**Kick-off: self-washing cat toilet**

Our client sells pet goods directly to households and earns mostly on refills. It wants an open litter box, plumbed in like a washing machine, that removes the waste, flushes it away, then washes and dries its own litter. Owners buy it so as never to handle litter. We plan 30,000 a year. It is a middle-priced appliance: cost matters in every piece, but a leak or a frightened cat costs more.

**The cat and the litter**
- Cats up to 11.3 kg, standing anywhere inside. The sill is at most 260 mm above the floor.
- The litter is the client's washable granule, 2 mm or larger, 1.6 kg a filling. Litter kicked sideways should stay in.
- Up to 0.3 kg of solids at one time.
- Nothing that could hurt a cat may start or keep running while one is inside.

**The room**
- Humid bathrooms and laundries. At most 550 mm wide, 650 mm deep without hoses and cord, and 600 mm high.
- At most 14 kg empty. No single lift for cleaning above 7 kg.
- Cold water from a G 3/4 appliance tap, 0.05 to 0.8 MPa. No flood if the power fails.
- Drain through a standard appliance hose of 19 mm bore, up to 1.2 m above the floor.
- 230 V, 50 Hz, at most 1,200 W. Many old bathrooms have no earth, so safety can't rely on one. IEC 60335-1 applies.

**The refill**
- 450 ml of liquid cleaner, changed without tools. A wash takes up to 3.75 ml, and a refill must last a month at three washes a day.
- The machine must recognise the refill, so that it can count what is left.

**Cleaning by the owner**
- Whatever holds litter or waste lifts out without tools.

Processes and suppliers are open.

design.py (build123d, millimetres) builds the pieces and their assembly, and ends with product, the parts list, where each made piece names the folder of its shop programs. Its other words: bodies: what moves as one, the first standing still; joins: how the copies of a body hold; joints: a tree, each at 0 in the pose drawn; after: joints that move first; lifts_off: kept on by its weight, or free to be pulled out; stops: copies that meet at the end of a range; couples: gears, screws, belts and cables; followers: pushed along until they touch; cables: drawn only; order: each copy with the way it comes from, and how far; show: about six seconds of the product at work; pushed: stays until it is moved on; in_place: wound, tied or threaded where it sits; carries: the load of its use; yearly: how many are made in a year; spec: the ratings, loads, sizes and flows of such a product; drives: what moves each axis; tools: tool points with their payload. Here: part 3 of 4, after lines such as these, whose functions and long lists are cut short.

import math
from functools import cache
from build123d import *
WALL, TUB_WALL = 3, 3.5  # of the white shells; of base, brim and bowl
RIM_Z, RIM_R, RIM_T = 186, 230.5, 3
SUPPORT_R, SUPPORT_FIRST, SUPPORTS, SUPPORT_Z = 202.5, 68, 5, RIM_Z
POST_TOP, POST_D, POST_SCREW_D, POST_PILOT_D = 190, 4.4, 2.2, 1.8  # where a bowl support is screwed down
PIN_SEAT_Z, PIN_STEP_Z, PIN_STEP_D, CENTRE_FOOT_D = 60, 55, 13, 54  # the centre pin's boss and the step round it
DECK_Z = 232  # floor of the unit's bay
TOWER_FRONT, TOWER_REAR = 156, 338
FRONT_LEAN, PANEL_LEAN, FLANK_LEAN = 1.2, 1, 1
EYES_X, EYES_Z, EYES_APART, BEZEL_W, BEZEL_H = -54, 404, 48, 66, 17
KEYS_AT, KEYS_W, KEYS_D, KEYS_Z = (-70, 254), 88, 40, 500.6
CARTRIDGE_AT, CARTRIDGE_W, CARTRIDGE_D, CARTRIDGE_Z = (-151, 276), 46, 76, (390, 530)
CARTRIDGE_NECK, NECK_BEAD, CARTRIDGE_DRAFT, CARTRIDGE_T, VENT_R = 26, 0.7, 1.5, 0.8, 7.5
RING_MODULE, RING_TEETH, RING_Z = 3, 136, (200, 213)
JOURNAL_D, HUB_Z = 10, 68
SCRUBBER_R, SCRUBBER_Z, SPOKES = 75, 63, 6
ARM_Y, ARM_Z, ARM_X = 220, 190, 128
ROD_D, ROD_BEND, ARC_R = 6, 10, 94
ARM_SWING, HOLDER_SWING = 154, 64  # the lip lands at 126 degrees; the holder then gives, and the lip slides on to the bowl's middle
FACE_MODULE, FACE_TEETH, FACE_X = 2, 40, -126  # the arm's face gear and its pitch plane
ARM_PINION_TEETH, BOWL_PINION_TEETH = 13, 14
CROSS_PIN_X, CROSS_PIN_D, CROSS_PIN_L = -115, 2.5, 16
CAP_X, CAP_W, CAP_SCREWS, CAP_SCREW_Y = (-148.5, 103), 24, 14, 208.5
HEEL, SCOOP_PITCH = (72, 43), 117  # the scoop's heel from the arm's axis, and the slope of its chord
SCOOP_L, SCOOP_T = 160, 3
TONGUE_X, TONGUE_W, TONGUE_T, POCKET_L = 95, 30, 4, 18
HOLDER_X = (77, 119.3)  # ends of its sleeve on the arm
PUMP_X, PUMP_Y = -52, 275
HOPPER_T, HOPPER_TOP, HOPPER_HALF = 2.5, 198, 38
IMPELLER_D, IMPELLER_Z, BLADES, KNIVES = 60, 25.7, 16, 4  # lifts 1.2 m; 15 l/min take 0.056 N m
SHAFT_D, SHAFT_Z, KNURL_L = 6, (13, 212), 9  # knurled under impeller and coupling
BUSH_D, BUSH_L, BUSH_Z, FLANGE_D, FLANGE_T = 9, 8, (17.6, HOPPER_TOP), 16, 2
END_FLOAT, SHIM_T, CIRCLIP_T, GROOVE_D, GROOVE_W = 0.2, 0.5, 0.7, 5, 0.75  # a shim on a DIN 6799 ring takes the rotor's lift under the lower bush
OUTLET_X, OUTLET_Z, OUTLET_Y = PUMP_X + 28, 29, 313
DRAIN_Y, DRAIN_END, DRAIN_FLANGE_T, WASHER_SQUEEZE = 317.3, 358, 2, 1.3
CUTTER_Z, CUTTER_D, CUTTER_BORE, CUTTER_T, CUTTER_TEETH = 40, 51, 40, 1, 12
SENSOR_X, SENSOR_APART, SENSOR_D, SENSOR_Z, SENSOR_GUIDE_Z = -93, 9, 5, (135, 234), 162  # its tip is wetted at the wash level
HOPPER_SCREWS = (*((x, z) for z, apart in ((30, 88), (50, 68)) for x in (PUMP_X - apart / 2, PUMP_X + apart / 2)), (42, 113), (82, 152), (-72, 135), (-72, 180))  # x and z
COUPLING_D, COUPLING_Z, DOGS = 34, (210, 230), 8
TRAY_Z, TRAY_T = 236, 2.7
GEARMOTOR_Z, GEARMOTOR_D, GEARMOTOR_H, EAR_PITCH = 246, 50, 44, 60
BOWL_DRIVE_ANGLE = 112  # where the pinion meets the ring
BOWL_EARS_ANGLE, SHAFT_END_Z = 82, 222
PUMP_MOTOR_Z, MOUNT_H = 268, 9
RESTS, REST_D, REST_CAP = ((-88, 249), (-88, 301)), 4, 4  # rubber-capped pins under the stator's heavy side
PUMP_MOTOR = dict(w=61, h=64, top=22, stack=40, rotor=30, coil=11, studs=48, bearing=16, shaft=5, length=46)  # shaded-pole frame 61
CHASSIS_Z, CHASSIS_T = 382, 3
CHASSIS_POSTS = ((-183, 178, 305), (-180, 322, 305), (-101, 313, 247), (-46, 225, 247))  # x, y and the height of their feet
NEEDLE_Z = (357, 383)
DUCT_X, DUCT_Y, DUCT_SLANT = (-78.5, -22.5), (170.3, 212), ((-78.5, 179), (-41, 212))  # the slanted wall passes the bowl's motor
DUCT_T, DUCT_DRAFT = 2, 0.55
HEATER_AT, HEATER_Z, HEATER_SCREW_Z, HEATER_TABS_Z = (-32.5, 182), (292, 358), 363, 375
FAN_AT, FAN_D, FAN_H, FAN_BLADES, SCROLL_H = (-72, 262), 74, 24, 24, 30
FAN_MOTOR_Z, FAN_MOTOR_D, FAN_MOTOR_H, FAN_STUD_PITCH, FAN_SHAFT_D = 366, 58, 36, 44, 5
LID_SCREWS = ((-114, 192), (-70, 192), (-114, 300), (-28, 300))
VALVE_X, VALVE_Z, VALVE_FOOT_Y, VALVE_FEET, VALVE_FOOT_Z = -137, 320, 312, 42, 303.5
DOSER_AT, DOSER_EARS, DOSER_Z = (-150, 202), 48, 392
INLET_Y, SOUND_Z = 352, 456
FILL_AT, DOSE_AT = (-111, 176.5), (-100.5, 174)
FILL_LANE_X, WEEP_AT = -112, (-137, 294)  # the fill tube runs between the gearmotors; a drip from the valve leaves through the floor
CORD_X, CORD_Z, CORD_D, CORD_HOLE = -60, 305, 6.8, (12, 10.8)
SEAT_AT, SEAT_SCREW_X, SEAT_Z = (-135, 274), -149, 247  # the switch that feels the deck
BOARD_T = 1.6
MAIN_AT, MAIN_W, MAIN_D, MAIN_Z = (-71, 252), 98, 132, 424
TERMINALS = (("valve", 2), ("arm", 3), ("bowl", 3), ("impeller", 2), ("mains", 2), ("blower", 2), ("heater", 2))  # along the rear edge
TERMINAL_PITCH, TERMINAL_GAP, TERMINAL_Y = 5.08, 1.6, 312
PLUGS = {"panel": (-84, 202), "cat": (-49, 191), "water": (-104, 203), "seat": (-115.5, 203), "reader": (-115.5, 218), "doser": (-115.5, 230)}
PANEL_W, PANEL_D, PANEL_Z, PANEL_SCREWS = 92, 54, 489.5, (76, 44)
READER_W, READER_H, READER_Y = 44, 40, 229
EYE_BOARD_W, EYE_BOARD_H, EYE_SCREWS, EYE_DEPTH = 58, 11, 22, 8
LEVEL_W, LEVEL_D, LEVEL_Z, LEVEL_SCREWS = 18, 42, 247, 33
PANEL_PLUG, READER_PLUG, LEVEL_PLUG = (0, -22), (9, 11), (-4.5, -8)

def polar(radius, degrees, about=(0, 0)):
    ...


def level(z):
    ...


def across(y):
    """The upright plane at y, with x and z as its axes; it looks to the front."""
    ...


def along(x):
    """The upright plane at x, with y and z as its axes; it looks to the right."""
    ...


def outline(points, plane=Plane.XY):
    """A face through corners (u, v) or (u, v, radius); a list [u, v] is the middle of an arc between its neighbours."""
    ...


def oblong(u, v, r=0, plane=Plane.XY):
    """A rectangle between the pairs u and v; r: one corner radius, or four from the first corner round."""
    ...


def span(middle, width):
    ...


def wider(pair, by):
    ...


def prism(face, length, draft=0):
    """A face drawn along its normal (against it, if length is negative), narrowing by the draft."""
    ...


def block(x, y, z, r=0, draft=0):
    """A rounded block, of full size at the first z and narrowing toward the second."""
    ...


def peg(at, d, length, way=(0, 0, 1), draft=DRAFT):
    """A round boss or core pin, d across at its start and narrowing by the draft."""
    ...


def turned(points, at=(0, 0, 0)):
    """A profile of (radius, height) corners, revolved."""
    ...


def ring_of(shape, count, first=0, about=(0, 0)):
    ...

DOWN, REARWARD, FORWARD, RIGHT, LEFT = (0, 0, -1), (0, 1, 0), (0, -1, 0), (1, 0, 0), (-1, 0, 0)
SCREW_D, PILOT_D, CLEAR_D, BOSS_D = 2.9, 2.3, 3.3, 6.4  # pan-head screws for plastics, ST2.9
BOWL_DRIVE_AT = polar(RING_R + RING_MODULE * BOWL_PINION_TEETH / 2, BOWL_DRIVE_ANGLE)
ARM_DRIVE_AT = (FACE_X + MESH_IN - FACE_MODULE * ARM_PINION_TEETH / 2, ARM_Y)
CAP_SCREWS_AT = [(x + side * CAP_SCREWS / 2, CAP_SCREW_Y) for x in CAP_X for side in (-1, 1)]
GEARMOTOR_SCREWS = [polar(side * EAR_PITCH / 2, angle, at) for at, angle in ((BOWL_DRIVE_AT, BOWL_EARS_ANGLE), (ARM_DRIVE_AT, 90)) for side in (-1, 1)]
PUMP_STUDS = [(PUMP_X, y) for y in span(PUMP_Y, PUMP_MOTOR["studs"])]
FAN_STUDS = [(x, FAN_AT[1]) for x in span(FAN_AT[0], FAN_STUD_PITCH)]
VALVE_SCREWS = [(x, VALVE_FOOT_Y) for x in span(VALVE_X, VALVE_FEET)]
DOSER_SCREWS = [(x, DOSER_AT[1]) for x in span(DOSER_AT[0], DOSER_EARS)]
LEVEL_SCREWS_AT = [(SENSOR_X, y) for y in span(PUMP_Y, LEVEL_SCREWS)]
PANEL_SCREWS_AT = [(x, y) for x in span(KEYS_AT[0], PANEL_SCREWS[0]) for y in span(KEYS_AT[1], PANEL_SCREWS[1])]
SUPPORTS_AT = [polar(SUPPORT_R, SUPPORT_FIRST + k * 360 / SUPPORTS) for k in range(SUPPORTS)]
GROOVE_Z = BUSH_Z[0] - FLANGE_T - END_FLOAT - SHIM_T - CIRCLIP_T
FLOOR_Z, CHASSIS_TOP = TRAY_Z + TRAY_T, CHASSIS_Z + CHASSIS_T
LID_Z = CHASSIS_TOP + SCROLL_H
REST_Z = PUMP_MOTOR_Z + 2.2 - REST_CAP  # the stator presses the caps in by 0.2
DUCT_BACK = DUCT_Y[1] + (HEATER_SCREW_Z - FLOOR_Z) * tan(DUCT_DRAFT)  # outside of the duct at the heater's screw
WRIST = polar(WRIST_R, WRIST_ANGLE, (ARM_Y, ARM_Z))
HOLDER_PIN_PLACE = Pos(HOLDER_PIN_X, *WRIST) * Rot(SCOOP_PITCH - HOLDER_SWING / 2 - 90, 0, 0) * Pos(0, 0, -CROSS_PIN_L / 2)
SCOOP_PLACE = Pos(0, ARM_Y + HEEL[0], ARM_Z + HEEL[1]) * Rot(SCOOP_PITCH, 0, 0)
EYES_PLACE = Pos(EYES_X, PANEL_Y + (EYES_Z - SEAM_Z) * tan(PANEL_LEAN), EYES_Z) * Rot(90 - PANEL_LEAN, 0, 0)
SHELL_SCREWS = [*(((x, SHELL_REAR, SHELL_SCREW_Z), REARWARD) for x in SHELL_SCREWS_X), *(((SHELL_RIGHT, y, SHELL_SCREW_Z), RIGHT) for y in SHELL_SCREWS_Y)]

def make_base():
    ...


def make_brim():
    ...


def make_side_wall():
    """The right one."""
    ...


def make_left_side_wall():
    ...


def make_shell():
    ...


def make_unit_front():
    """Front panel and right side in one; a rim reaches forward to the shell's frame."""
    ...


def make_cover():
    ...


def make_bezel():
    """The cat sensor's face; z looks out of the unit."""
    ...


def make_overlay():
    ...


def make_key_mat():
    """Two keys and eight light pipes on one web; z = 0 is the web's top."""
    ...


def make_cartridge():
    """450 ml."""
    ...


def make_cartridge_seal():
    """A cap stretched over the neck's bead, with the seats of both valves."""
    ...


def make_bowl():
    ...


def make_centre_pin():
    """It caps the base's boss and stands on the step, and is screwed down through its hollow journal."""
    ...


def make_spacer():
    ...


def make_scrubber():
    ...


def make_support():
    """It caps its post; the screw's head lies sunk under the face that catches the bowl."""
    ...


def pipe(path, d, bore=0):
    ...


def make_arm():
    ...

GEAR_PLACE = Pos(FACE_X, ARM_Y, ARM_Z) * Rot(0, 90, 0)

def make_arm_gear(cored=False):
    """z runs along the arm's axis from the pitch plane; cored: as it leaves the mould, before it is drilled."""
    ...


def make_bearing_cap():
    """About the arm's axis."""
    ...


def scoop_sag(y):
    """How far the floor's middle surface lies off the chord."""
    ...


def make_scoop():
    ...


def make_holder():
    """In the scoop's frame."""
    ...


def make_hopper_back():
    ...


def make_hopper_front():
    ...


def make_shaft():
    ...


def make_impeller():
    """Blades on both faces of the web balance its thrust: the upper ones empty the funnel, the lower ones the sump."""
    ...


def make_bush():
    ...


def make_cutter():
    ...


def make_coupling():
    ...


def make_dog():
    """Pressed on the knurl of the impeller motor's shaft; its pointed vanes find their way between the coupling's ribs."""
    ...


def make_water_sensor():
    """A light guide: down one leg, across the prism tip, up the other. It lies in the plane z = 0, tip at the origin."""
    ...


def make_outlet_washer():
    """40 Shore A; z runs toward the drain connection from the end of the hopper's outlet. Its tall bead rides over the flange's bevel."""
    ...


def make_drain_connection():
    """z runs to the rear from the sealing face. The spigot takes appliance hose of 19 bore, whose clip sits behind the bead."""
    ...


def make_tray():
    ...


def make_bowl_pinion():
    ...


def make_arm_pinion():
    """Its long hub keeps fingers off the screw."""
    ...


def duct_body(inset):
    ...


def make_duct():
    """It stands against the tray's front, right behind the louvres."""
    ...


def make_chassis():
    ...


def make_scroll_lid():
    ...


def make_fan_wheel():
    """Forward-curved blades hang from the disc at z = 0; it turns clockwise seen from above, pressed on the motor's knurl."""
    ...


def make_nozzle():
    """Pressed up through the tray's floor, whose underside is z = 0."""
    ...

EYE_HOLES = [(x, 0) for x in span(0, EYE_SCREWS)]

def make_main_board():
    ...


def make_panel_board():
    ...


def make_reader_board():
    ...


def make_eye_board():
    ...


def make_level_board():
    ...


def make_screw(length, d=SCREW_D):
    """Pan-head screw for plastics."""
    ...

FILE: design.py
def make_shaft_screw():
    """ISO 7045 M3 x 8."""
    with BuildPart() as screw:
        add(turned([(0, -8), (1.15, -8), (1.5, -7.65), (1.5, 0), (2.8, 0), (2.8, 2.4, 1.2), (0, 2.4)]))
        add([block(span(0, a), span(0, b), (2.4, 1)) for a, b in ((3, 0.7), (0.7, 3))], mode=Mode.SUBTRACT)
    return screw.part


def make_nut():
    """ISO 10511 M4."""
    with BuildPart() as nut:
        with BuildSketch():
            RegularPolygon(3.5, 6, major_radius=False)
            Circle(2, mode=Mode.SUBTRACT)
        extrude(amount=3.2)
        add(turned([(2, 3.2), (3.3, 3.2), (3.3, 5, 0.5), (2, 5)]))
    return nut.part


def sleeve(outer, inner, length):
    with BuildPart() as tube:
        with BuildSketch():
            Circle(outer / 2)
            if inner:
                Circle(inner / 2, mode=Mode.SUBTRACT)
        extrude(amount=length)
    return tube.part


def make_circlip():
    """DIN 6799 5."""
    with BuildPart() as ring:
        add(sleeve(11, GROOVE_D, CIRCLIP_T))
        add(prism(outline([(0, -2.05), (1.5, -2.05), (6, -3.8), (6, 3.8), (1.5, 2.05), (0, 2.05)]), CIRCLIP_T), mode=Mode.SUBTRACT)
    return ring.part


def make_axle_cap():
    """A dome over a dished spring washer, whose six teeth bite the rod."""
    r = ROD_D / 2 - 0.03
    with BuildPart() as cap:
        add(turned([(r, 0.95), (7.2, 0), (7.5, 0), (7.5, 2.4), [4.4, 5.8], (0, 7), (0, 6.7), [4.25, 5.55], (7.2, 2.3), (7.2, 0.3), (r, 1.25)]))
        add(ring_of(block((0, 4.4), span(0, 0.6), (0, 2)), 6), mode=Mode.SUBTRACT)
    return cap.part


def make_stud_plug():
    """A ribbed plug; its head lies under z = 0."""
    ribs = [corner for z in (1.5, 3, 4.5) for corner in ((6.3, z - 0.8), (7.25, z - 0.8), (7.25, z - 0.3), (6.3, z + 0.3))]
    with BuildPart() as plug:
        add(turned([(0, -1.5), (8.3, -1.5, 0.5), (8.3, 0), (6.3, 0), *ribs, (6, 5.5), (4.8, 5.5), (4.8, 0), (0, 0)]))
    return plug.part


def make_hose_clip(bore, width):
    """A spring band with its two ears."""
    r = bore / 2
    with BuildPart() as clip:
        add(turned([(r, 0), (r + 0.7, 0), (r + 0.7, width), (r, width)]))
        add([block((r + 0.3, r + 5), span(0, 0.7), wider((0, width), -1)).rotate(Axis.Z, angle) for angle in (-22, 22)])
    return clip.part


def make_vent_valve():
    """A small duckbill that lets air into the cartridge; its flange lies under z = 0."""
    with BuildPart() as valve:
        add(turned([(0.7, -0.7), (2.8, -0.7), (2.8, 0), (1.7, 0), (1.7, 2), (2.1, 2.2), (0.5, 7), (0, 7), (0, 6), (0.7, 3)]))
    return valve.part


def make_slit_valve():
    """Shut by itself; here the needle holds its lips apart. Its flange lies under z = 0."""
    with BuildPart() as valve:
        add(turned([(2, -0.8), (4.2, -0.8), (4.2, 0), (3.05, 0), (3.05, 2), (3.5, 2.2), (2, 5), (1.35, 5), (1.35, 0)]))
    return valve.part


def make_needle():
    """Blunt, and sunk below the socket's rim."""
    with BuildPart() as needle:
        add(sleeve(3, 2.2, NEEDLE_Z[1] - NEEDLE_Z[0]))
        fillet(needle.faces().sort_by(Axis.Z)[-1].outer_wire().edges(), 0.3)
    return needle.part


def make_motor_mount():
    """A rubber spool in the top of its post, whose face is z = 0."""
    with BuildPart() as mount:
        add(turned([(2.05, -4.5), (5, -4.5), (5, -2.5), (3.5, -2.5), (3.5, 0), (5.5, 0), (5.5, MOUNT_H), (2.05, MOUNT_H)]))
    return mount.part


def make_rest_cap():
    """Stretched over its pin, whose end is z = 0."""
    r = REST_D / 2 - 0.1
    with BuildPart() as cap:
        add(turned([(0, 0), (r, 0), (r, -5), (4, -5), (4, REST_CAP, 1), (0, REST_CAP)]))
    return cap.part


def make_gearmotor():
    """The ears' face is z = 0, the shaft points down."""
    with BuildPart() as motor:
        add(turned([(3.55, -4), (6, -4), (6, 0), (GEARMOTOR_D / 2, 0), (GEARMOTOR_D / 2, 18), (GEARMOTOR_D / 2 - 1, 18), (GEARMOTOR_D / 2 - 1, GEARMOTOR_H, 2), (0, GEARMOTOR_H), (0, 10), (3.55, 10)]))
        add([block(span(x, 13), span(0, 9), (0, 1.5), 4) - peg((x, 0, 0), 3.4, 2, draft=0) for x in span(0, EAR_PITCH)])
        add(block((8, 16), span(0, 14), (GEARMOTOR_H, GEARMOTOR_H + 4), 1))  # its three-way socket
    return motor.part


def make_gearmotor_shaft():
    end = SHAFT_END_Z - GEARMOTOR_Z
    with BuildPart() as shaft:
        add(turned([(1.5, end), (3.1, end), (3.5, end + 0.4), (3.5, 9.9), (0, 9.9), (0, end + 8), (1.5, end + 8)]))
        add(block((2.5, 5), (-5, 5), (end, end + 15)), mode=Mode.SUBTRACT)
    return shaft.part


def make_stator(w, h, top, stack, rotor, coil, studs, **_):
    """Shaded-pole motor: its feet lie on z = 0, the shaft points up and the coil lies at -y."""
    with BuildPart() as stator:
        with BuildSketch(level(-2)):
            add(oblong(span(0, w), (top - h, top), (0, 0, 4, 4)))
            add(oblong(span(0, 0.6 * w), (top - h + 0.2 * w, top - h + 0.2 * w + coil + 0.5)), mode=Mode.SUBTRACT)
            Circle(rotor / 2, mode=Mode.SUBTRACT)
            with GridLocations(studs, 0, 2, 1):
                Circle(2.1, mode=Mode.SUBTRACT)
        extrude(amount=-stack)
    return stator.part


def make_coil(w, h, top, stack, coil, **_):
    y, z = top - h + 0.1 * w, -2 - stack / 2
    with BuildPart() as winding:
        add(prism(oblong(span(y, 0.2 * w + 2 * coil), span(z, stack + 2 * coil), 5, along(-0.285 * w)) - oblong(span(y, 0.2 * w), span(z, stack), 0, along(-0.285 * w)), 0.57 * w))
        add([block((0.285 * w, 0.285 * w + 8), span(y + v, 0.8), span(-8 - stack, 4.8)) for v in (0, 8)])  # tabs
    return winding.part


def make_brackets(w, stack, rotor, studs, bearing, shaft, **_):
    a, b = w / 2 - 1, rotor / 2 + 1
    with BuildPart() as brackets:
        add(prism(outline([(-a, -2), (-b, -2), (-b, 5), (b, 5), (b, -2), (a, -2), (a, 0), (b + 2, 0), (b + 2, 7), (-b - 2, 7), (-b - 2, 0), (-a, 0)], across(6.5)), 13))
        add(turned([(0, 5), (bearing / 2, 5), (bearing / 2, 14, 2), (0, 14)]))
        mirror(about=level(-2 - stack / 2))
        for x in span(0, studs):
            add([peg((x, 0, -stack - 4), 4, stack + 29, draft=0), peg((x, 0, -stack - 4), 7, 2.8, DOWN, 0)])
        Cylinder(shaft / 2 + 0.04, 200, mode=Mode.SUBTRACT)
    return brackets.part


def knurl(d, end):
    """The grooves of a straight knurl on a shaft's end."""
    return ring_of(block((d / 2 - 0.2, d), span(0, 0.3), (end - 7, end)), 12)


def make_rotor(stack, rotor, shaft, length, **_):
    with BuildPart() as cage:
        add([peg((0, 0, -0.5), rotor - 0.6, stack + 3, DOWN, 0), peg((0, 0, length), shaft, length + stack + 17.5, DOWN, 0)])
        add(knurl(shaft, length), mode=Mode.SUBTRACT)
    return cage.part


def make_fan_motor():
    """Its face is z = 0, the shaft points up and the two-way socket to the rear."""
    r, bore = FAN_MOTOR_D / 2, FAN_SHAFT_D / 2 + 0.04
    with BuildPart() as motor:
        add(turned([(bore, 10), (8, 10, 2), (8, 0), (r, 0, 2), (r, -FAN_MOTOR_H, 3), (0, -FAN_MOTOR_H), (0, 3 - FAN_MOTOR_H), (bore, 3 - FAN_MOTOR_H), (bore, -26), (13, -26), (13, -5), (bore, -5)]))
        add([peg((x, 0, 0), 4, 25, draft=0) for x in span(0, FAN_STUD_PITCH)])
        add(block(span(0, 13), (r - 2, r + 5), span(-20, 8), 1))
    return motor.part


def make_fan_rotor():
    end = LID_Z - 3 - FAN_MOTOR_Z
    with BuildPart() as rotor:
        add([peg((0, 0, end), FAN_SHAFT_D, end + FAN_MOTOR_H - 3.1, DOWN, 0), peg((0, 0, -5.1), 25.4, 20.8, DOWN, 0)])
        add(knurl(FAN_SHAFT_D, end), mode=Mode.SUBTRACT)
    return rotor.part


def make_heater():
    """A cross of mica that carries the wire, with a thermostat below it for choked air, and above it another and the thermal fuse for still air."""
    (x, y), (low, high), back = HEATER_AT, HEATER_Z, DUCT_BACK - DUCT_T
    turn = outline([(-70, 177.3, 4), (-29.5, 177.3, 4), (-29.5, 205, 4), (-38.5, 205, 4)])
    turn = prism(turn - Face(turn.outer_wire().offset_2d(-1.6)), 2)
    with BuildPart() as heater:
        add([block(DUCT_X, span(y, 1), HEATER_Z), block(span(x, 1), DUCT_Y, HEATER_Z), block(span(x, 10), (back - 8.5, back + 1), (high - 4, CHASSIS_Z - 3.2))])
        add(duct_body(DUCT_T), mode=Mode.INTERSECT)
        add([Pos(0, 0, z) * turn for z in range(low + 15, high - 14, 4)])
        add([*(block((-50, -40), (y, y + 5), z, 1) for z in ((low + 2, low + 12), (high - 10, high))), peg((-57, y + 2, high - 11), 4, 11, draft=0)])
        add([block(span(x, 9.2), (back - 1, back + DUCT_T), span(HEATER_TABS_Z, 7.6)), *(block(span(u, 0.8), (back, back + 8), span(HEATER_TABS_Z, 4.8)) for u in span(x, 5))])
        add(peg((x, back + 1, HEATER_SCREW_Z), PILOT_D, 9.5, FORWARD, 0), mode=Mode.SUBTRACT)
    return heater.part


def make_valve():
    """Appliance inlet valve with a G3/4 thread; z = 0 is the end of the thread, and the water runs down z."""
    foot = VALVE_FOOT_Z - VALVE_Z
    with BuildPart() as valve:
        add(turned([(10, 0), (13.2, 0), (13.2, -12), (12, -12), (12, -24), (15, -24), (15, -58), (6, -62), (4.3, -62), (4.3, -76), (3.5, -78), (2.7, -78), (2.7, -24), (10, -20)]))
        add(prism(oblong(span(0, VALVE_FEET + 10), span(VALVE_FOOT_Y - INLET_Y, 12), 3, across(-foot)), 2))
        add([peg((x, -foot, VALVE_FOOT_Y - INLET_Y), 3.4, 2, FORWARD, 0) for x in span(0, VALVE_FEET)], mode=Mode.SUBTRACT)
        add([prism(oblong(span(0, 26), span(-42, 28), 5, across(-13)), 25), *(prism(oblong(span(x, 0.8), span(-37, 6.3), 0, across(-38)), 7) for x in (-4, 4))])  # coil and tabs
    return valve.part


def make_strainer():
    with BuildPart() as strainer:
        add(turned([(8, -1), (10.04, -1), (10.04, -3), (9, -3), (7, -14), (0, -14), (0, -13.2), (6.3, -13.2)]))
        add(ring_of(block((2, 10), span(0, 0.8), (-14, -5)), 8), mode=Mode.SUBTRACT)
    return strainer.part


def make_seat_switch():
    """Plunger switch, standing on z = 0 with its guide sleeve below."""
    ear, lug = SEAT_SCREW_X - SEAT_AT[0], SEAT_Z - FLOOR_Z
    with BuildPart() as switch:
        add([block(span(0, 18), span(0, 10), (0, 18), 1.5), peg((0, 0, 0), 7, TRAY_T, DOWN, 0), block((ear - 4, -8), span(0, 8), (lug, lug + 2), 2)])
        add([block(span(x, 0.6), span(0, 4.8), (18, 24)) for x in (-2, 2)])
        add([peg((ear, 0, lug), 3.4, 2, draft=0), peg((0, 0, 8), 4.6, 8 + TRAY_T, DOWN, 0)], mode=Mode.SUBTRACT)
    return switch.part


def make_doser():
    """Peristaltic pump: its ears lie on z = 0, the head below and the gearmotor above."""
    with BuildPart() as pump:
        add(turned([(0, -30), (16, -30, 2), (16, 2), (13.5, 2), (13.5, 40, 2), (0, 40), (0, 6), (2.1, 6), (2.1, -14), (13, -14), (13, -27.5), (0, -27.5)]))
        add(block(span(0, DOSER_EARS + 8), span(0, 10), (0, 2), 4) - block(span(0, 20), span(0, 12), (0, 2)))
        add([peg((x, 0, 0), 3.4, 2, draft=0) for x in span(0, DOSER_EARS)], mode=Mode.SUBTRACT)
        add([peg((x, 12, -22), 3, 9.5, REARWARD, 0) for x in (-7, 7)])
        add([peg((x, 9, -22), 1.6, 13, REARWARD, 0) for x in (-7, 7)], mode=Mode.SUBTRACT)
    return pump.part


def make_doser_rotor():
    with BuildPart() as rotor:
        add([peg((0, 0, -27.4), 4, 33.3, draft=0), peg((0, 0, -16), 22, 1.5, draft=0), *ring_of(peg((7, 0, -26), 6, 10, draft=0), 3)])
    return rotor.part


def hose(points, bend, d, bore):
    with BuildLine() as path:
        FilletPolyline(*points, radius=bend)
    return pipe(path.wire(), d, bore)


def make_fill_tube():
    return hose([(VALVE_X, INLET_Y - 63, VALVE_Z), (VALVE_X, 260, VALVE_Z), (FILL_LANE_X, 235, VALVE_Z), (*FILL_AT, VALVE_Z), (*FILL_AT, FLOOR_Z + 2)], 30, 11, 8)


def make_suction_tube():
    x, y, z = DOSER_AT[0] - 7, DOSER_AT[1] + 16, DOSER_Z - 22
    return hose([(x, y, z), (x, y + 20, z), (x + 2, y + 34, 340), (*CARTRIDGE_AT, 340), (*CARTRIDGE_AT, CARTRIDGE_Z[0] - 25)], 11, 5, 2.7)


def make_dosing_tube():
    x, y, z = DOSER_AT[0] + 7, DOSER_AT[1] + 16, DOSER_Z - 22
    return hose([(x, y, z), (x, y + 22, z), (-110, y + 22, z - 6), (*DOSE_AT, z - 20), (*DOSE_AT, FLOOR_Z + 1.5)], 12, 5, 2.7)


def make_duckbill():
    """One-way valve; its lips stand just open."""
    with BuildPart() as valve:
        add(turned([(6.2, 0), (9.2, 0), (9.2, 1.5), (7.4, 1.5), (7.4, 8), (6.2, 8)]))
        outside, inside = (Solid.make_loft([Wire.make_circle(r, level(8)), Wire.make_ellipse(r - 0.6, gap, level(24))], ruled=True) for r, gap in ((7.4, 2.2), (6.2, 1.2)))
        add(outside - inside)
    return valve.part

def make_tag():
    with BuildPart() as tag:
        with BuildSketch(Plane.XZ), Locations((9.5, 12.5)):
            RectangleRounded(15, 25, 2)
        extrude(amount=0.2)
    return tag.part


def make_cord_bush():
    """For a hole of 12 x 10.8; the flats keep the cord from twisting."""
    r, (d, flats) = CORD_D / 2, CORD_HOLE
    with BuildPart() as bush:
        add(turned([(r, -9), (7.5, -9), (7.5, -4.3), (d / 2 - 0.05, -4.3), (d / 2 - 0.05, 0.2), (8, 0.2), (8, 3), (5, 8), (r, 8)]))
        add([block(span(side * (flats / 2 + 0.95), 2), span(0, d), (-4.3, 0.2)) for side in (-1, 1)], mode=Mode.SUBTRACT)
    return bush.part


def make_plug():
    """CEE 7/17; the cord leaves at z = 0."""
    with BuildPart() as plug:
        add(turned([(0, 0), (5, 0), (6, 14), (12, 20), (14, 36), (19.25, 38), (19.25, 40.5), (18.4, 40.5), (18.4, 58), (0, 58)]))
        add([*ring_of(block((15.9, 20), span(0, 5.4), (40.5, 58)), 2), *ring_of(block(span(0, 7.5), (7, 20), (40.5, 58)), 2)], mode=Mode.SUBTRACT)  # for the socket's ribs and earth contacts
        add([turned([(0, 58), (2.4, 58), (2.4, 77, 2), (0, 77)], (x, 0, 0)) for x in span(0, 19)])
    return plug.part


def make_hose_nut():
    """G3/4 union nut with its hose tail; z = 0 is the sealing face."""
    with BuildPart() as nut:
        add(turned([(13.2, -10), (16, -10), (16, 4, 2), (8, 4), (8, 18), (4, 18), (4, 0), (13.2, 0)]))
        add(ring_of(block((15, 17.5), span(0, 3), (-9, 2), 1), 8, 22.5))
    return nut.part


def make_drain_hook():
    with BuildPart() as hook:
        add(hose([(0, 0, 0), (124, 0, 0), (124, -80, 0), (55, -80, 0)], 34, 19.6, 16))
    return hook.part


def facing(at, way=(0, 0, 1)):
    return Location(Plane(at, z_dir=way))


def terminal_xs():
    """Where each pole of the main board's terminals lies, by the name of what hangs on it."""
    x, places = MAIN_AT[0] - ((sum(n for _, n in TERMINALS) - 1) * TERMINAL_PITCH + (len(TERMINALS) - 1) * TERMINAL_GAP) / 2, {}
    for name, poles in TERMINALS:
        places[name] = [x + k * TERMINAL_PITCH for k in range(poles)]
        x += poles * TERMINAL_PITCH + TERMINAL_GAP
    return places


UP = (0, 0, 1)
BOWL_PINION_TURN = BOWL_DRIVE_ANGLE + 180 + (BOWL_DRIVE_ANGLE * RING_TEETH / 360 % 1 + 0.5) * 360 / BOWL_PINION_TEETH
BOWL_MOTOR_PLACE = Pos(*BOWL_DRIVE_AT, GEARMOTOR_Z) * Rot(0, 0, BOWL_EARS_ANGLE)
ARM_MOTOR_PLACE = Pos(*ARM_DRIVE_AT, GEARMOTOR_Z) * Rot(0, 0, -90)
PUMP_MOTOR_PLACE = Pos(PUMP_X, PUMP_Y, PUMP_MOTOR_Z) * Rot(0, 0, 90) * Rot(180, 0, 0)
VALVE_PLACE = Pos(VALVE_X, INLET_Y, VALVE_Z) * Rot(-90, 0, 0)
MOUNT_UNDER = PUMP_MOTOR_Z - MOUNT_H - 4.5
MAIN_TOP = MAIN_Z + BOARD_T
HOOK_AT, PLUG_AT, TAP_NUT_AT = (68, 462, 13), (-58, 420, 19.25), (-104, 484, 17)  # the loose ends lie behind the base

if __name__ == "__main__":
    screw, long_screw, shaft_screw, nut, stud_plug, tube_clip = make_screw(9.5), make_screw(19), make_shaft_screw(), make_nut(), make_stud_plug(), make_hose_clip(10.7, 6)
    support, cap, bush, mount, gearmotor, gearmotor_shaft = make_support(), make_bearing_cap(), make_bush(), make_motor_mount(), make_gearmotor(), make_gearmotor_shaft()
    washer, cuff, hose_nut, cross_pin = sleeve(9, 4.3, 0.8), sleeve(26, 18.6, 26), make_hose_nut(), sleeve(CROSS_PIN_D, 1.5, CROSS_PIN_L)
    assembly = Compound(children=[
        Pos() * make_base(),  # Base-1
        Pos(0, 0, PIN_SEAT_Z) * make_centre_pin(),  # Centre pin-1
        Pos(0, 0, PIN_SEAT_Z + 3) * screw,  # Pin screw-1
        *[Pos(*at, SUPPORT_Z) * support for at in SUPPORTS_AT],  # Bowl support
        *[Pos(*at, POST_TOP + 3) * make_screw(9.5, POST_SCREW_D) for at in SUPPORTS_AT],  # Support screw
        Pos(0, 0, SCRUBBER_Z) * make_scrubber(),  # Scrubber-1
        Pos(0, 0, HUB_Z - 2) * make_spacer(),  # Spacer-1
        Pos() * make_bowl(),  # Bowl-1
        Pos() * make_brim(),  # Brim-1
        Pos() * make_side_wall(),  # Right side wall-1
        Pos() * make_left_side_wall(),  # Left side wall-1
        Pos() * make_cover(),  # Hopper cover-1
        Pos() * make_arm(),  # Arm-1
        GEAR_PLACE * make_arm_gear(),  # Arm gear-1
        Pos(CROSS_PIN_X, ARM_Y, ARM_Z - CROSS_PIN_L / 2) * cross_pin,  # Cross pin-1
        HOLDER_PIN_PLACE * cross_pin,  # Cross pin-2
        *[Pos(x, ARM_Y, ARM_Z) * cap for x in CAP_X],  # Bearing cap
        *[Pos(*at, RIM_Z + 3) * screw for at in CAP_SCREWS_AT],  # Cap screw
        SCOOP_PLACE * make_holder(),  # Scoop holder-1
        facing((HOLDER_X[0] - 0.3, *WRIST), LEFT) * make_axle_cap(),  # Push cap-1
        SCOOP_PLACE * make_scoop(),  # Scoop-1
        Pos() * make_hopper_back(),  # Hopper back-1
        Pos() * make_hopper_front(),  # Hopper front-1
        *[facing((x, PUMP_Y - HOPPER_T, z), FORWARD) * screw for x, z in HOPPER_SCREWS],  # Hopper screw
        Pos(PUMP_X, PUMP_Y, SHAFT_Z[0]) * make_shaft(),  # Impeller shaft-1
        Pos(PUMP_X, PUMP_Y, IMPELLER_Z) * make_impeller(),  # Impeller-1
        facing((PUMP_X, PUMP_Y, BUSH_Z[0]), DOWN) * bush,  # Shaft bush-1
        Pos(PUMP_X, PUMP_Y, BUSH_Z[1]) * bush,  # Shaft bush-2
        Pos(PUMP_X, PUMP_Y, GROOVE_Z + CIRCLIP_T) * sleeve(12, SHAFT_D, SHIM_T),  # Thrust shim-1
        Pos(PUMP_X, PUMP_Y, GROOVE_Z) * make_circlip(),  # Shaft circlip-1
        Pos(PUMP_X, PUMP_Y, CUTTER_Z) * make_cutter(),  # Cutter ring-1
        Pos(PUMP_X, PUMP_Y, COUPLING_Z[0]) * make_coupling(),  # Coupling-1
        Pos(SENSOR_X, PUMP_Y, SENSOR_Z[0]) * Rot(90, 0, 0) * make_water_sensor(),  # Water sensor-1
        facing((OUTLET_X, OUTLET_Y, OUTLET_Z), REARWARD) * make_outlet_washer(),  # Outlet washer-1
        facing((OUTLET_X, DRAIN_Y, OUTLET_Z), REARWARD) * make_drain_connection(),  # Drain connection-1
        facing((OUTLET_X, DRAIN_Y, OUTLET_Z), REARWARD) * make_duckbill(),  # One way valve-1
        Pos() * make_tray(),  # Unit tray-1
        Pos(*DOSE_AT, TRAY_Z) * make_nozzle(),  # Cleaner nozzle-1
        BOWL_MOTOR_PLACE * gearmotor,  # Bowl motor-1
        Pos(*BOWL_DRIVE_AT, GEARMOTOR_Z) * Rot(0, 0, BOWL_PINION_TURN) * gearmotor_shaft,  # Bowl motor shaft-1
        Pos(*BOWL_DRIVE_AT) * Rot(0, 0, BOWL_PINION_TURN) * make_bowl_pinion(),  # Bowl pinion-1
        ARM_MOTOR_PLACE * gearmotor,  # Arm motor-1
        Pos(*ARM_DRIVE_AT, GEARMOTOR_Z) * Rot(0, 0, 180) * gearmotor_shaft,  # Arm motor shaft-1
        Pos(*ARM_DRIVE_AT) * Rot(0, 0, 180) * make_arm_pinion(),  # Arm pinion-1
        *[facing((*at, SHAFT_END_Z - 2.5), DOWN) * shaft_screw for at in (BOWL_DRIVE_AT, ARM_DRIVE_AT)],  # Pinion screw
        *[Pos(*at, GEARMOTOR_Z + 1.5) * screw for at in GEARMOTOR_SCREWS],  # Gearmotor screw
        Pos(SENSOR_X, PUMP_Y, LEVEL_Z) * make_level_board(),  # Water sensor board-1
        *[Pos(*at, LEVEL_Z + BOARD_T) * screw for at in LEVEL_SCREWS_AT],  # Sensor screw
        Pos(*SEAT_AT, FLOOR_Z) * make_seat_switch(),  # Seat switch-1
        Pos(*SEAT_AT, DECK_Z) * sleeve(4.5, 0, FLOOR_Z + 8 - DECK_Z),  # Seat plunger-1
        Pos(SEAT_SCREW_X, SEAT_AT[1], SEAT_Z + 2) * screw,  # Switch screw-1
        *[Pos(*at, PUMP_MOTOR_Z - MOUNT_H) * mount for at in PUMP_STUDS],  # Motor mount
        *[Pos(*at, REST_Z) * make_rest_cap() for at in RESTS],  # Motor rest
        PUMP_MOTOR_PLACE * make_stator(**PUMP_MOTOR),  # Impeller motor stator-1
        PUMP_MOTOR_PLACE * make_coil(**PUMP_MOTOR),  # Impeller motor coil-1
        PUMP_MOTOR_PLACE * make_brackets(**PUMP_MOTOR),  # Impeller motor brackets-1
        PUMP_MOTOR_PLACE * make_rotor(**PUMP_MOTOR),  # Impeller motor rotor-1
        *[facing((*at, MOUNT_UNDER), DOWN) * washer for at in PUMP_STUDS],  # Mount washer
        *[facing((*at, MOUNT_UNDER - 0.8), DOWN) * nut for at in PUMP_STUDS],  # Mount nut
        *[Pos(*at, TRAY_Z) * stud_plug for at in PUMP_STUDS],  # Stud plug
        Pos(PUMP_X, PUMP_Y, PUMP_MOTOR_Z - PUMP_MOTOR["length"]) * Rot(0, 0, 13) * make_dog(),  # Drive dog-1
        VALVE_PLACE * make_valve(),  # Water valve-1
        VALVE_PLACE * make_strainer(),  # Strainer-1
        *[Pos(*at, VALVE_FOOT_Z + 2) * screw for at in VALVE_SCREWS],  # Valve screw
        Pos() * make_fill_tube(),  # Fill tube-1
        VALVE_PLACE * Pos(0, 0, -72) * Rot(0, 0, -90) * tube_clip,  # Tube clip-1
        Pos(*FILL_AT, FLOOR_Z + 5) * Rot(0, 0, 170) * tube_clip,  # Tube clip-2
        Pos(CORD_X, TOWER_REAR, CORD_Z) * Rot(-90, 0, 0) * make_cord_bush(),  # Cord grip-1
        Pos() * make_duct(),  # Heater duct-1
        Pos() * make_heater(),  # Heater-1
        facing((HEATER_AT[0], DUCT_BACK + 0.03, HEATER_SCREW_Z), REARWARD) * screw,  # Heater screw-1
        Pos() * make_chassis(),  # Chassis-1
        *[Pos(x, y, z + 2.5) * screw for x, y, z in CHASSIS_POSTS],  # Chassis screw
        Pos(*FAN_AT, FAN_MOTOR_Z) * make_fan_motor(),  # Blower motor-1
        Pos(*FAN_AT, FAN_MOTOR_Z) * make_fan_rotor(),  # Blower motor rotor-1
        *[Pos(*at, CHASSIS_TOP) * nut for at in FAN_STUDS],  # Blower nut
        Pos(*FAN_AT, LID_Z - 3) * make_fan_wheel(),  # Blower wheel-1
        Pos() * make_scroll_lid(),  # Scroll lid-1
        Pos(*MAIN_AT, MAIN_Z) * make_main_board(),  # Main board-1
        *[Pos(*at, MAIN_TOP) * long_screw for at in LID_SCREWS],  # Lid screw
        Pos(*DOSER_AT, DOSER_Z) * make_doser(),  # Dosing pump-1
        Pos(*DOSER_AT, DOSER_Z) * make_doser_rotor(),  # Dosing pump rotor-1
        *[Pos(*at, DOSER_Z + 2) * screw for at in DOSER_SCREWS],  # Pump screw
        Pos(*CARTRIDGE_AT, NEEDLE_Z[0]) * make_needle(),  # Needle-1
        Pos() * make_suction_tube(),  # Suction tube-1
        Pos() * make_dosing_tube(),  # Dosing tube-1
        Pos(CARTRIDGE_AT[0], READER_Y, CHASSIS_TOP + READER_H / 2) * Rot(90, 0, 0) * make_reader_board(),  # Reader board-1
        Pos() * make_unit_front(),  # Unit front-1
        Pos() * make_shell(),  # Unit shell-1
        *[facing(at, way) * screw for at, way in SHELL_SCREWS],  # Shell screw
        Pos(*KEYS_AT, KEYS_Z) * make_overlay(),  # Panel overlay-1
        Pos(*KEYS_AT, KEYS_Z - WALL) * make_key_mat(),  # Key mat-1
        Pos(*KEYS_AT, PANEL_Z - BOARD_T) * make_panel_board(),  # Panel board-1
        *[facing((*at, PANEL_Z - BOARD_T), DOWN) * screw for at in PANEL_SCREWS_AT],  # Panel screw
        EYES_PLACE * make_bezel(),  # Cat sensor bezel-1
        EYES_PLACE * Pos(0, 0, -EYE_DEPTH - BOARD_T) * make_eye_board(),  # Cat sensor board-1
        *[EYES_PLACE * facing((*at, -EYE_DEPTH - BOARD_T), DOWN) * screw for at in EYE_HOLES],  # Bezel screw
        Pos(*CARTRIDGE_AT, CARTRIDGE_Z[0]) * make_cartridge(),  # Cartridge-1
        Pos(*CARTRIDGE_AT, CARTRIDGE_Z[0] - 15) * make_cartridge_seal(),  # Cartridge seal-1
        Pos(CARTRIDGE_AT[0] + VENT_R, CARTRIDGE_AT[1], CARTRIDGE_Z[0] - 14) * make_vent_valve(),  # Vent valve-1
        Pos(*CARTRIDGE_AT, CARTRIDGE_Z[0] - 14) * make_slit_valve(),  # Slit valve-1
        Pos(CARTRIDGE_AT[0], CARTRIDGE_AT[1] - CARTRIDGE_D / 2, CARTRIDGE_Z[0] + 8) * Rot(0, 0, CARTRIDGE_DRAFT) * make_tag(),  # Cartridge tag-1
        VALVE_PLACE * hose_nut,  # Inlet nut-1
        facing(TAP_NUT_AT, FORWARD) * hose_nut,  # Tap nut-1
        facing((OUTLET_X, DRAIN_END - 22, OUTLET_Z), REARWARD) * cuff,  # Drain cuff-1
        Pos(OUTLET_X, DRAIN_END - 16, OUTLET_Z) * Rot(-90, 0, 0) * Rot(0, 0, -90) * make_hose_clip(25.5, 10),  # Drain clip-1
        facing((HOOK_AT[0] - 4, *HOOK_AT[1:]), RIGHT) * cuff,  # Hook cuff-1
        Pos(HOOK_AT) * make_drain_hook(),  # Drain hook-1
        facing(PLUG_AT, REARWARD) * make_plug(),  # Mains plug-1
    ])

GREY, WHITE, BLACK = "#c9c5bd plastic", "#f3f2ef plastic", "black plastic"
GEARMOTOR = "reversible synchronous gear motor 50 mm with capacitor, stall-proof, 230 V 8 W, {} rpm, {} N m"
PUMP_MOTOR_NAME = "shaded-pole motor 230 V, 70 W, frame 61, stack 40, with thermal cut-out and knurled shaft"
FAN_MOTOR_NAME = "brushless blower motor with built-in drive, 230 V 70 W, 9000 rpm, knurled shaft"
STAINLESS = {"material": "stainless steel A2", "finish": "stainless steel"}
DOSER_NAME = "peristaltic dosing pump with DC gear motor, 5 V 1.5 W, 60 rpm, 20 ml/min"
SEAT_SWITCH = "plunger door switch, normally open, 30 V 2 A"
INLET_HOSE, DRAIN_HOSE = "appliance inlet hose G3/4, 10 bar, 2.4 m long: union nut with its flat washer", "appliance drain hose 19 mm, 3 m long: rubber cuff"  # both are drawn short
MADE = {  # the base is glass-filled, as a washing machine's tub is; the bowl, which granules and paws scour, is unfilled
    "Base": ("PP-GF30", GREY), "Centre pin": ("acetal (POM)", BLACK), "Bowl support": ("acetal (POM)", BLACK), "Scrubber": ("PP", WHITE), "Spacer": ("PA6", WHITE), "Bowl": ("PP", GREY), "Brim": ("PP", GREY),
    "Right side wall": ("PP", GREY), "Left side wall": ("PP", GREY), "Hopper cover": ("ABS", WHITE), "Arm": ("stainless steel 304", "stainless steel"), "Arm gear": ("acetal (POM)", BLACK),
    "Bearing cap": ("acetal (POM)", WHITE), "Scoop holder": ("acetal (POM)", BLACK), "Scoop": ("acetal (POM)", BLACK), "Hopper back": ("PP", GREY), "Hopper front": ("PP", GREY),
    "Impeller shaft": ("stainless steel 304", "stainless steel"), "Impeller": ("PP-GF30", BLACK), "Shaft bush": ("acetal (POM)", WHITE), "Cutter ring": ("stainless steel 304", "stainless steel"),
    "Coupling": ("acetal (POM)", BLACK), "Water sensor": ("acrylic", "clear"), "Outlet washer": ("silicone", "#c0281e rubber"), "Drain connection": ("PP", BLACK), "Unit tray": ("PBT-GF30 V0", GREY),
    "Cleaner nozzle": ("PP", WHITE), "Bowl pinion": ("acetal (POM)", WHITE), "Arm pinion": ("PA6-GF30", WHITE), "Drive dog": ("PA6", BLACK), "Heater duct": ("PPS-GF40", BLACK),
    "Chassis": ("PBT-GF30 V0", "dark grey plastic"), "Blower wheel": ("PA6-GF30", BLACK), "Scroll lid": ("PBT-GF30 V0", "dark grey plastic"), "Unit shell": ("ABS V0", WHITE), "Unit front": ("ABS V0", WHITE),
    "Panel overlay": ("PET", "#2f3336 plastic"), "Key mat": ("silicone", "#e4e4e0 rubber"), "Cat sensor bezel": ("ABS V0", "#dddddc plastic"), "Cartridge": ("PET", "#dfe2e6 plastic"),
    "Cartridge seal": ("silicone", "white rubber"), **{name: ("FR4", "green") for name in ("Main board", "Panel board", "Reader board", "Cat sensor board", "Water sensor board")}}


def bought(name, material, finish, grams, **more):
    return {"bought": name, "material": material, "finish": finish, "grams": grams, **more}


def thread(male, d, pitch, start, end):
    return {"male": male, "d": d, "pitch": pitch, "from": start, "to": end}


def studs(pitch):
    return [thread(True, 4, 0.7, (x, 0, 0), (x, 0, 25)) for x in span(0, pitch)]


def copies(name, count):
    return [f"{name}-{k + 1}" for k in range(count)]


def put(names, way, travel, **more):
    return {"put": [names] if isinstance(names, str) else names, "from": way, "travel": travel, **more}


def cable(d, finish, *points):
    """Each point is a place, or a place and the way the cable runs there."""
    return {"d": d, "finish": finish, "through": [["frame", *point] if len(point) == 2 else ["frame", point] for point in points]}


def leads(name, route):
    """A wire from each pole of that terminal, down through the chassis' rear notch and on along route(pole)."""
    colours = ("blue plastic", "brown plastic", "black plastic")
    return [cable(2, colours[k], ((x, TERMINAL_Y + 4, MAIN_TOP + 4), REARWARD), ((x, 326, MAIN_TOP - 6), DOWN), ((x, 326, CHASSIS_Z + 1), DOWN), *route(k)) for k, x in enumerate(terminal_xs()[name])]


def plug_top(name, along_y=0):
    return (PLUGS[name][0], PLUGS[name][1] + along_y, MAIN_TOP + 4), UP


SOCKET_Z, LOOP_Z = GEARMOTOR_Z + GEARMOTOR_H + 4, PANEL_Z - 26
SHAFT_THREAD = [thread(False, 3, 0.5, (0, 0, SHAFT_END_Z - GEARMOTOR_Z), (0, 0, SHAFT_END_Z - GEARMOTOR_Z + 8))]
SCOOP_WAY = (0, *polar(1, SCOOP_PITCH))
EYES_WAY = (0, *polar(1, 180 - PANEL_LEAN))

product = {
    "name": "Self-washing cat toilet",
    "yearly": 30000,
    "pieces": {
        **{name: {"folder": name.lower().replace(" ", "_"), "material": material, "finish": finish} for name, (material, finish) in MADE.items()},
        **{f"{name} screw": {"bought": "TAPPING 2.9x9.5"} for name in ("Gearmotor", "Sensor", "Switch", "Valve", "Heater", "Chassis", "Pump", "Panel", "Bezel")},
        **{f"{name} screw": {"bought": "TAPPING 2.9x9.5", **STAINLESS} for name in ("Pin", "Cap", "Hopper", "Shell")},
        "Support screw": {"bought": "TAPPING 2.2x9.5", **STAINLESS},
        "Lid screw": {"bought": "TAPPING 2.9x19"},
        "Pinion screw": {"bought": "ISO7045 M3x8", **STAINLESS},  # with a locking patch on its thread
        "Thrust shim": bought("shim ring DIN 988 6 x 12 x 0.5, stainless", "stainless steel", "stainless steel", 0.3),
        "Shaft circlip": {"bought": "DIN6799 5", **STAINLESS},
        "Mount washer": {"bought": "ISO7089 M4"},
        **{f"{name} nut": {"bought": "ISO10511 M4", **STAINLESS} for name in ("Mount", "Blower")},
        "Cross pin": bought("slotted spring pin ISO 8752 2.5 x 16, stainless", "stainless steel", "stainless steel", 0.4),
        "Push cap": bought("push-on axle cap 6 mm, domed, stainless", "stainless steel", "stainless steel", 1.1),
        "One way valve": bought("duckbill check valve 15 mm", "rubber EPDM", "black rubber", 2),
        "Vent valve": bought("duckbill check valve 3 mm", "silicone", "white rubber", 0.1),
        "Slit valve": bought("self-closing cross-slit valve for a 3 mm probe", "silicone", "white rubber", 0.2),
        "Stud plug": bought("ribbed blanking plug 14 mm", "rubber EPDM", "light grey rubber", 0.7),
        "Tube clip": bought("spring band hose clip 11 mm, stainless", "stainless steel", "stainless steel", 1.4),
        "Drain clip": bought("spring band hose clip 26 mm, stainless", "stainless steel", "stainless steel", 5),
        "Motor mount": bought("anti-vibration grommet for M4", "rubber NR", "black rubber", 1),
        "Motor rest": bought("rubber buffer cap 8 x 9 for a 4 mm pin", "rubber EPDM", "black rubber", 0.5),
        "Bowl motor": bought(GEARMOTOR.format(30, 0.45), "zinc steel", "zinc steel", 290),
        "Bowl motor shaft": bought(GEARMOTOR.format(30, 0.45), "steel", "steel", 10, threads=SHAFT_THREAD),
        "Arm motor": bought(GEARMOTOR.format(5, 1), "zinc steel", "zinc steel", 300),
        "Arm motor shaft": bought(GEARMOTOR.format(5, 1), "steel", "steel", 10, threads=SHAFT_THREAD),
        "Impeller motor stator": bought(PUMP_MOTOR_NAME, "electrical steel", "grey steel", 825),
        "Impeller motor coil": bought(PUMP_MOTOR_NAME, "copper wire", "white tape", 275),
        "Impeller motor brackets": bought(PUMP_MOTOR_NAME, "zinc steel", "zinc steel", 45, threads=studs(PUMP_MOTOR["studs"])),
        "Impeller motor rotor": bought(PUMP_MOTOR_NAME, "steel", "steel", 203),
        "Blower motor": bought(FAN_MOTOR_NAME, "zinc steel", "zinc steel", 360, threads=studs(FAN_STUD_PITCH)),
        "Blower motor rotor": bought(FAN_MOTOR_NAME, "steel", "steel", 80),
        "Water valve": bought("solenoid inlet valve G3/4, 230 V 6 W, normally closed, 0.5 to 8 bar, regulated to 2.5 l/min", "PA6-GF30", "white plastic", 110, threads=[thread(True, 26.4, 1.814, (0, 0, 0), (0, 0, -12))]),
        "Strainer": bought("inlet strainer for G3/4 valves", "acetal (POM)", "white plastic", 1),
        "Fill tube": bought("silicone tube 8 x 11", "silicone", "white rubber", 10),
        "Suction tube": bought("silicone tube 2.7 x 5", "silicone", "white rubber", 1.5),
        "Dosing tube": bought("silicone tube 2.7 x 5", "silicone", "white rubber", 3),
        "Needle": bought("blunt stainless cannula 3 x 26", "stainless steel 316", "stainless steel", 0.6),
        "Dosing pump": bought(DOSER_NAME, "PP", "blue plastic", 80),
        "Dosing pump rotor": bought(DOSER_NAME, "acetal (POM)", "white plastic", 6),
        "Heater": bought("mica air heater 230 V 1100 W with two thermostats and thermal fuse", "mica", "#b9ab8c paint", 45),
        "Seat switch": bought(SEAT_SWITCH, "PA6", "black plastic", 4),
        "Seat plunger": bought(SEAT_SWITCH, "acetal (POM)", "white plastic", 0.3),
        "Cartridge tag": bought("self-adhesive RFID label 15 x 25, ISO 14443 B", "PET", "white plastic", 0.1),
        "Cord grip": bought("heavy-panel cord bush for walls to 4 mm and a cord of 6.8, holds 120 N", "PA6", "black plastic", 1.5),
        "Mains plug": bought("two-pin plug CEE 7/17, 10 A, moulded on 2 m of H05VV-F 2 x 1 mm2", "PVC", "black plastic", 161),
        "Inlet nut": bought(INLET_HOSE, "PA6-GF30", "white plastic", 10, threads=[thread(False, 26.4, 1.814, (0, 0, 0), (0, 0, -10))]),
        "Tap nut": bought(INLET_HOSE + " at the tap", "PA6-GF30", "white plastic", 10),
        "Drain cuff": bought(DRAIN_HOSE, "rubber EPDM", "light grey rubber", 7),
        "Hook cuff": bought(DRAIN_HOSE + " at the hook", "rubber EPDM", "light grey rubber", 7),
        "Drain hook": bought("drain hose hook 19 mm", "PP", "white plastic", 28)},
    "bodies": {
        "frame": ["Base-1"],
        "bowl": ["Bowl-1", "Spacer-1", "Scrubber-1"],
        "bowl pinion": ["Bowl pinion-1", "Bowl motor shaft-1", "Pinion screw-1"],
        "arm": ["Arm-1", "Arm gear-1", "Cross pin-1", "Cross pin-2", "Push cap-1"],
        "arm pinion": ["Arm pinion-1", "Arm motor shaft-1", "Pinion screw-2"],
        "scoop": ["Scoop holder-1", "Scoop-1"],
        "impeller": ["Impeller shaft-1", "Impeller-1", "Coupling-1", "Thrust shim-1", "Shaft circlip-1"],
        "impeller rotor": ["Impeller motor rotor-1", "Drive dog-1"],
        "blower": ["Blower motor rotor-1", "Blower wheel-1"],
        "dosing rotor": ["Dosing pump rotor-1"]},
    "joins": [
        ["Drain connection-1", "Base-1", "weld"], ["Drain clip-1", "Drain cuff-1", "clamp"], *([name, "Fill tube-1", "clamp"] for name in copies("Tube clip", 2)),
        *([name, "Unit tray-1", "press"] for name in (*copies("Stud plug", 2), *copies("Motor rest", 2))), ["Vent valve-1", "Cartridge seal-1", "press"], ["Slit valve-1", "Cartridge seal-1", "press"],
        ["One way valve-1", "Drain connection-1", "press"], ["Outlet washer-1", "Hopper back-1", "press"], ["Water sensor-1", "Hopper back-1", "rests"], ["Water sensor-1", "Hopper front-1", "rests"],
        ["Brim-1", "Base-1", "snap"], ["Right side wall-1", "Brim-1", "snap"], ["Left side wall-1", "Brim-1", "snap"], ["Hopper cover-1", "Brim-1", "rests"], ["Hopper cover-1", "Unit shell-1", "rests"], ["Unit tray-1", "Brim-1", "rests"],
        ["Cross pin-1", "Arm-1", "press"], ["Cross pin-1", "Arm gear-1", "press"], ["Cross pin-2", "Arm-1", "press"], ["Push cap-1", "Arm-1", "press"], ["Scoop-1", "Scoop holder-1", "snap"],
        ["Impeller-1", "Impeller shaft-1", "overmould"], ["Shaft circlip-1", "Impeller shaft-1", "snap"], ["Coupling-1", "Impeller shaft-1", "press"], ["Drive dog-1", "Impeller motor rotor-1", "press"], ["Blower wheel-1", "Blower motor rotor-1", "press"],
        ["Cleaner nozzle-1", "Unit tray-1", "press"], ["Strainer-1", "Water valve-1", "press"], ["Needle-1", "Chassis-1", "glue"], ["Fill tube-1", "Water valve-1", "press"], ["Fill tube-1", "Unit tray-1", "press"],
        ["Suction tube-1", "Needle-1", "press"], ["Suction tube-1", "Dosing pump-1", "press"], ["Dosing tube-1", "Dosing pump-1", "press"], ["Dosing tube-1", "Cleaner nozzle-1", "press"],
        ["Panel overlay-1", "Unit shell-1", "glue"], ["Cat sensor bezel-1", "Unit front-1", "weld"], ["Cartridge seal-1", "Cartridge-1", "press"], ["Cartridge tag-1", "Cartridge-1", "glue"], ["Slit valve-1", "Needle-1", "press"],
        ["Drain cuff-1", "Drain connection-1", "press"], ["Hook cuff-1", "Drain hook-1", "press"]],
    "joints": [
        {"name": "bowl", "type": "hinge", "on": "frame", "moves": "bowl", "at": (0, 0, HUB_Z + 6), "axis": UP, "lifts_off": True},
        {"name": "bowl pinion", "type": "hinge", "on": "frame", "moves": "bowl pinion", "at": (*BOWL_DRIVE_AT, GEARMOTOR_Z), "axis": UP},
        {"name": "arm", "type": "hinge", "on": "frame", "moves": "arm", "at": (CAP_X[1], ARM_Y, ARM_Z), "axis": RIGHT, "range": (0, ARM_SWING)},
        {"name": "arm pinion", "type": "hinge", "on": "frame", "moves": "arm pinion", "at": (*ARM_DRIVE_AT, GEARMOTOR_Z), "axis": UP},
        {"name": "scoop holder", "type": "hinge", "on": "arm", "moves": "scoop", "at": (TONGUE_X, *WRIST), "axis": RIGHT, "range": (-HOLDER_SWING, 0), "after": {"arm": 90}},
        {"name": "impeller", "type": "hinge", "on": "frame", "moves": "impeller", "at": (PUMP_X, PUMP_Y, HOPPER_TOP - 4), "axis": UP},
        {"name": "impeller motor", "type": "hinge", "on": "frame", "moves": "impeller rotor", "at": (PUMP_X, PUMP_Y, PUMP_MOTOR_Z), "axis": UP},
        {"name": "blower", "type": "hinge", "on": "frame", "moves": "blower", "at": (*FAN_AT, FAN_MOTOR_Z), "axis": UP},
        {"name": "dosing", "type": "hinge", "on": "frame", "moves": "dosing rotor", "at": (*DOSER_AT, DOSER_Z), "axis": UP}],
    "stops": [{"joint": "arm", "at": 0, "between": ["Arm-1", "Base-1"]}, *({"joint": "scoop holder", "at": at, "between": ["Scoop holder-1", "Cross pin-2"]} for at in (-HOLDER_SWING, 0))],
    "couples": [
        {"follows": "bowl pinion", "drive": "bowl", "ratio": -RING_TEETH / BOWL_PINION_TEETH, "between": ["Bowl pinion-1", "Bowl-1"]},
        {"follows": "arm pinion", "drive": "arm", "ratio": -FACE_TEETH / ARM_PINION_TEETH, "between": ["Arm pinion-1", "Arm gear-1"]}],
    "followers": [{"joint": "impeller", "between": ["Coupling-1", "Drive dog-1"], "pushed": True}, {"joint": "scoop holder", "between": ["Scoop-1", "Bowl-1"], "toward": 1}],
    "drives": [  # the motor's torque times the ratio, less 10 % in the spur gears and 15 % in the face gears
        {"joint": "bowl", "by": ["Bowl motor-1", "Bowl motor shaft-1"], "rated": 3.9, "peak": 3.9, "speed": 18.5},
        {"joint": "arm", "by": ["Arm motor-1", "Arm motor shaft-1"], "rated": 2.6, "peak": 2.6, "speed": 9.75},
        {"joint": "impeller motor", "by": ["Impeller motor stator-1", "Impeller motor rotor-1"], "rated": 0.06, "peak": 0.06, "speed": 15000},
        {"joint": "blower", "by": ["Blower motor-1", "Blower motor rotor-1"], "rated": 0.045, "peak": 0.06, "speed": 54000},
        {"joint": "dosing", "by": ["Dosing pump-1", "Dosing pump rotor-1"], "rated": 0.05, "peak": 0.08, "speed": 360}],
    "tools": [{"on": "Scoop-1", "at": tuple((SCOOP_PLACE * Pos(70, SCOOP_L / 2, scoop_sag(SCOOP_L / 2))).position), "payload_kg": 0.3}],
    "carries": [{"on": ["Bowl-1"], "newtons": 127}],  # a cat of 11.3 kg on 1.6 kg of granules
    # 230 V rail: plug, cord 2 x 1 mm2, terminal J5, fuse F1 10 A, then the master relay K9, which feeds every load; 5.3 A while drying. All wires are 0.75 mm2.
    #   Class II, no earth: all motors and the heater lie behind the unit's walls; plugs and deep hubs cover their studs and screws, and the dog is of plastic.
    #   Behind F3, 1 A: valve 0.03 A (K1, J1), arm motor 0.04 A (K2 and K3, J2), bowl motor 0.04 A (K4 and K5, J3), impeller motor 0.55 A (K6, J4).
    #   K7 feeds the blower motor, 0.5 A (F4, 1 A; J6), and through K8 the heater, 4.8 A (J7): 15 l/s, warmed by 62 K. The blower runs on to cool it; if the air fails, its cut-outs open.
    # 5 V rail: module PS1 (F2, 1 A, with a varistor), 1 A, through the seat switch (J14), which is shut only while the unit is seated: controller, relay coils and beeper;
    #   dosing pump 0.3 A by Q1, J12; panel board J8, cat sensor J9, water sensor J10, cartridge reader J11.
    #   K9 holds only while the controller pulses the watchdog U3; the start and pause key clears U3, and so cuts all drives by itself.
    #   The valve is shut when the water sensor is wetted; if it is wet at any other time, the impeller runs, but waits while a cat is inside.
    "cables": [
        cable(CORD_D, "black rubber", (PLUG_AT, FORWARD), ((CORD_X, 380, 70), UP), ((CORD_X, 384, CORD_Z - 38), UP), ((CORD_X, TOWER_REAR + 8, CORD_Z), FORWARD), ((CORD_X, TOWER_REAR - 10, CORD_Z), FORWARD)),
        cable(13, "light grey plastic", ((VALVE_X, INLET_Y + 18, VALVE_Z), REARWARD), ((VALVE_X + 8, INLET_Y + 84, VALVE_Z - 68), DOWN), ((VALVE_X + 26, 398, 82), DOWN), ((TAP_NUT_AT[0], TAP_NUT_AT[1] - 18, TAP_NUT_AT[2]), REARWARD)),
        cable(22, "light grey plastic", ((OUTLET_X, DRAIN_END + 3, OUTLET_Z), REARWARD), ((3, 436, 19), (0.7, 0.7, -0.1)), ((HOOK_AT[0] - 3, *HOOK_AT[1:]), RIGHT)),
        *leads("mains", lambda k: [((CORD_X - 2 + 4 * k, 316, CORD_Z + 14), DOWN), ((CORD_X - 1.2 + 2.4 * k, TOWER_REAR - 10, CORD_Z), REARWARD)]),
        *leads("valve", lambda k: [((-123.5 - k, 320.5 + 2 * k, 372.5), (-0.8, -0.4, -0.2 + 0.15 * k)), ((VALVE_X + 4 - 8 * k, INLET_Y - 37, VALVE_Z + 42), DOWN)]),
        *leads("arm", lambda k: [((-121 + 2.2 * k, 326, 349), DOWN), ((-121 + 2.2 * k, 306, 336), FORWARD), ((-121 + 2.2 * k, 262, 336), FORWARD), ((-137 + 3 * k, 220, 330), (-0.4, -0.75, -0.5)),
                                 ((ARM_DRIVE_AT[0] - 4 + 4 * k, ARM_Y - 12, SOCKET_Z), DOWN)]),

        *leads("impeller", lambda k: [((-78 + 4 * k, 326, 335), DOWN), ((PUMP_X - 36 + 8 * k, PUMP_Y + 25, PUMP_MOTOR_Z + PUMP_MOTOR["stack"] + 8), FORWARD)]),
        *leads("blower", lambda k: [((FAN_AT[0] - 3 + 6 * k, FAN_AT[1] + 34, FAN_MOTOR_Z - 20), FORWARD)]),
        *leads("bowl", lambda k: [((-114.4 + 2.2 * k, 326, 345), DOWN), ((-114.4 + 2.2 * k, 306, 332), FORWARD), ((-114.4 + 2.2 * k, 256, 332), FORWARD), ((-97 + 2 * k, 226 + 2 * k, 325), (0.7, -0.5, -0.5)),
                                  (tuple((BOWL_MOTOR_PLACE * Pos(12, 4 - 4 * k, GEARMOTOR_H + 4)).position), DOWN)]),
        *leads("heater", lambda k: [((HEATER_AT[0] - 2.5 + 5 * k, 314, 372), FORWARD), ((HEATER_AT[0] - 2.5 + 5 * k, DUCT_BACK + 5, HEATER_TABS_Z), FORWARD)]),
        # The panel's lead lies in a loop of 310, so that it is plugged with the shell held above the unit
        cable(4, "grey plastic", plug_top("panel"), ((-64, 206, LOOP_Z - 2), RIGHT), ((-34, 245, LOOP_Z), REARWARD), ((-66, 305, LOOP_Z), LEFT), ((-110, 264, LOOP_Z), FORWARD), ((-88, 232, LOOP_Z), RIGHT),
              ((KEYS_AT[0] + PANEL_PLUG[0], KEYS_AT[1] + PANEL_PLUG[1], PANEL_Z - BOARD_T - 4), UP)),
        cable(2, "grey plastic", plug_top("cat"), ((PLUGS["cat"][0] - 7, 184, MAIN_TOP + 15), (-0.7, -0.7, 0)), ((PLUGS["cat"][0] - 14, 176, MAIN_TOP + 3), DOWN), ((EYES_X, 176, EYES_Z + 4), DOWN)),
        cable(2, "grey plastic", plug_top("water"), ((-106, 190, MAIN_TOP + 20), FORWARD), ((-108.5, 176, MAIN_TOP), DOWN), ((-108.5, 176, CHASSIS_Z - 6), DOWN), ((-120, 196, 336), (-0.2, 0.5, -0.8)), ((-120, 224, 302), (0, 0.95, -0.3)),
              ((-112, 256, 264), (0, 0.4, -0.9)), ((SENSOR_X + LEVEL_PLUG[0] - 2, PUMP_Y + LEVEL_PLUG[1], LEVEL_Z + 3), RIGHT)),
        *(cable(1.4, "white plastic", plug_top("seat", 2 * k - 1), ((-114.5 - 2 * k, 190, MAIN_TOP + 20), FORWARD), ((-114 - 2 * k, 176, MAIN_TOP), DOWN), ((-114 - 2 * k, 176, CHASSIS_Z - 6), DOWN), ((-123 - 2 * k, 196, 336), (-0.1, 0.5, -0.85)),
                ((-123 - 2 * k, 224, 302), (0, 0.95, -0.3)), ((SEAT_AT[0] + 2 - 4 * k, SEAT_AT[1], FLOOR_Z + 23), DOWN)) for k in range(2)),
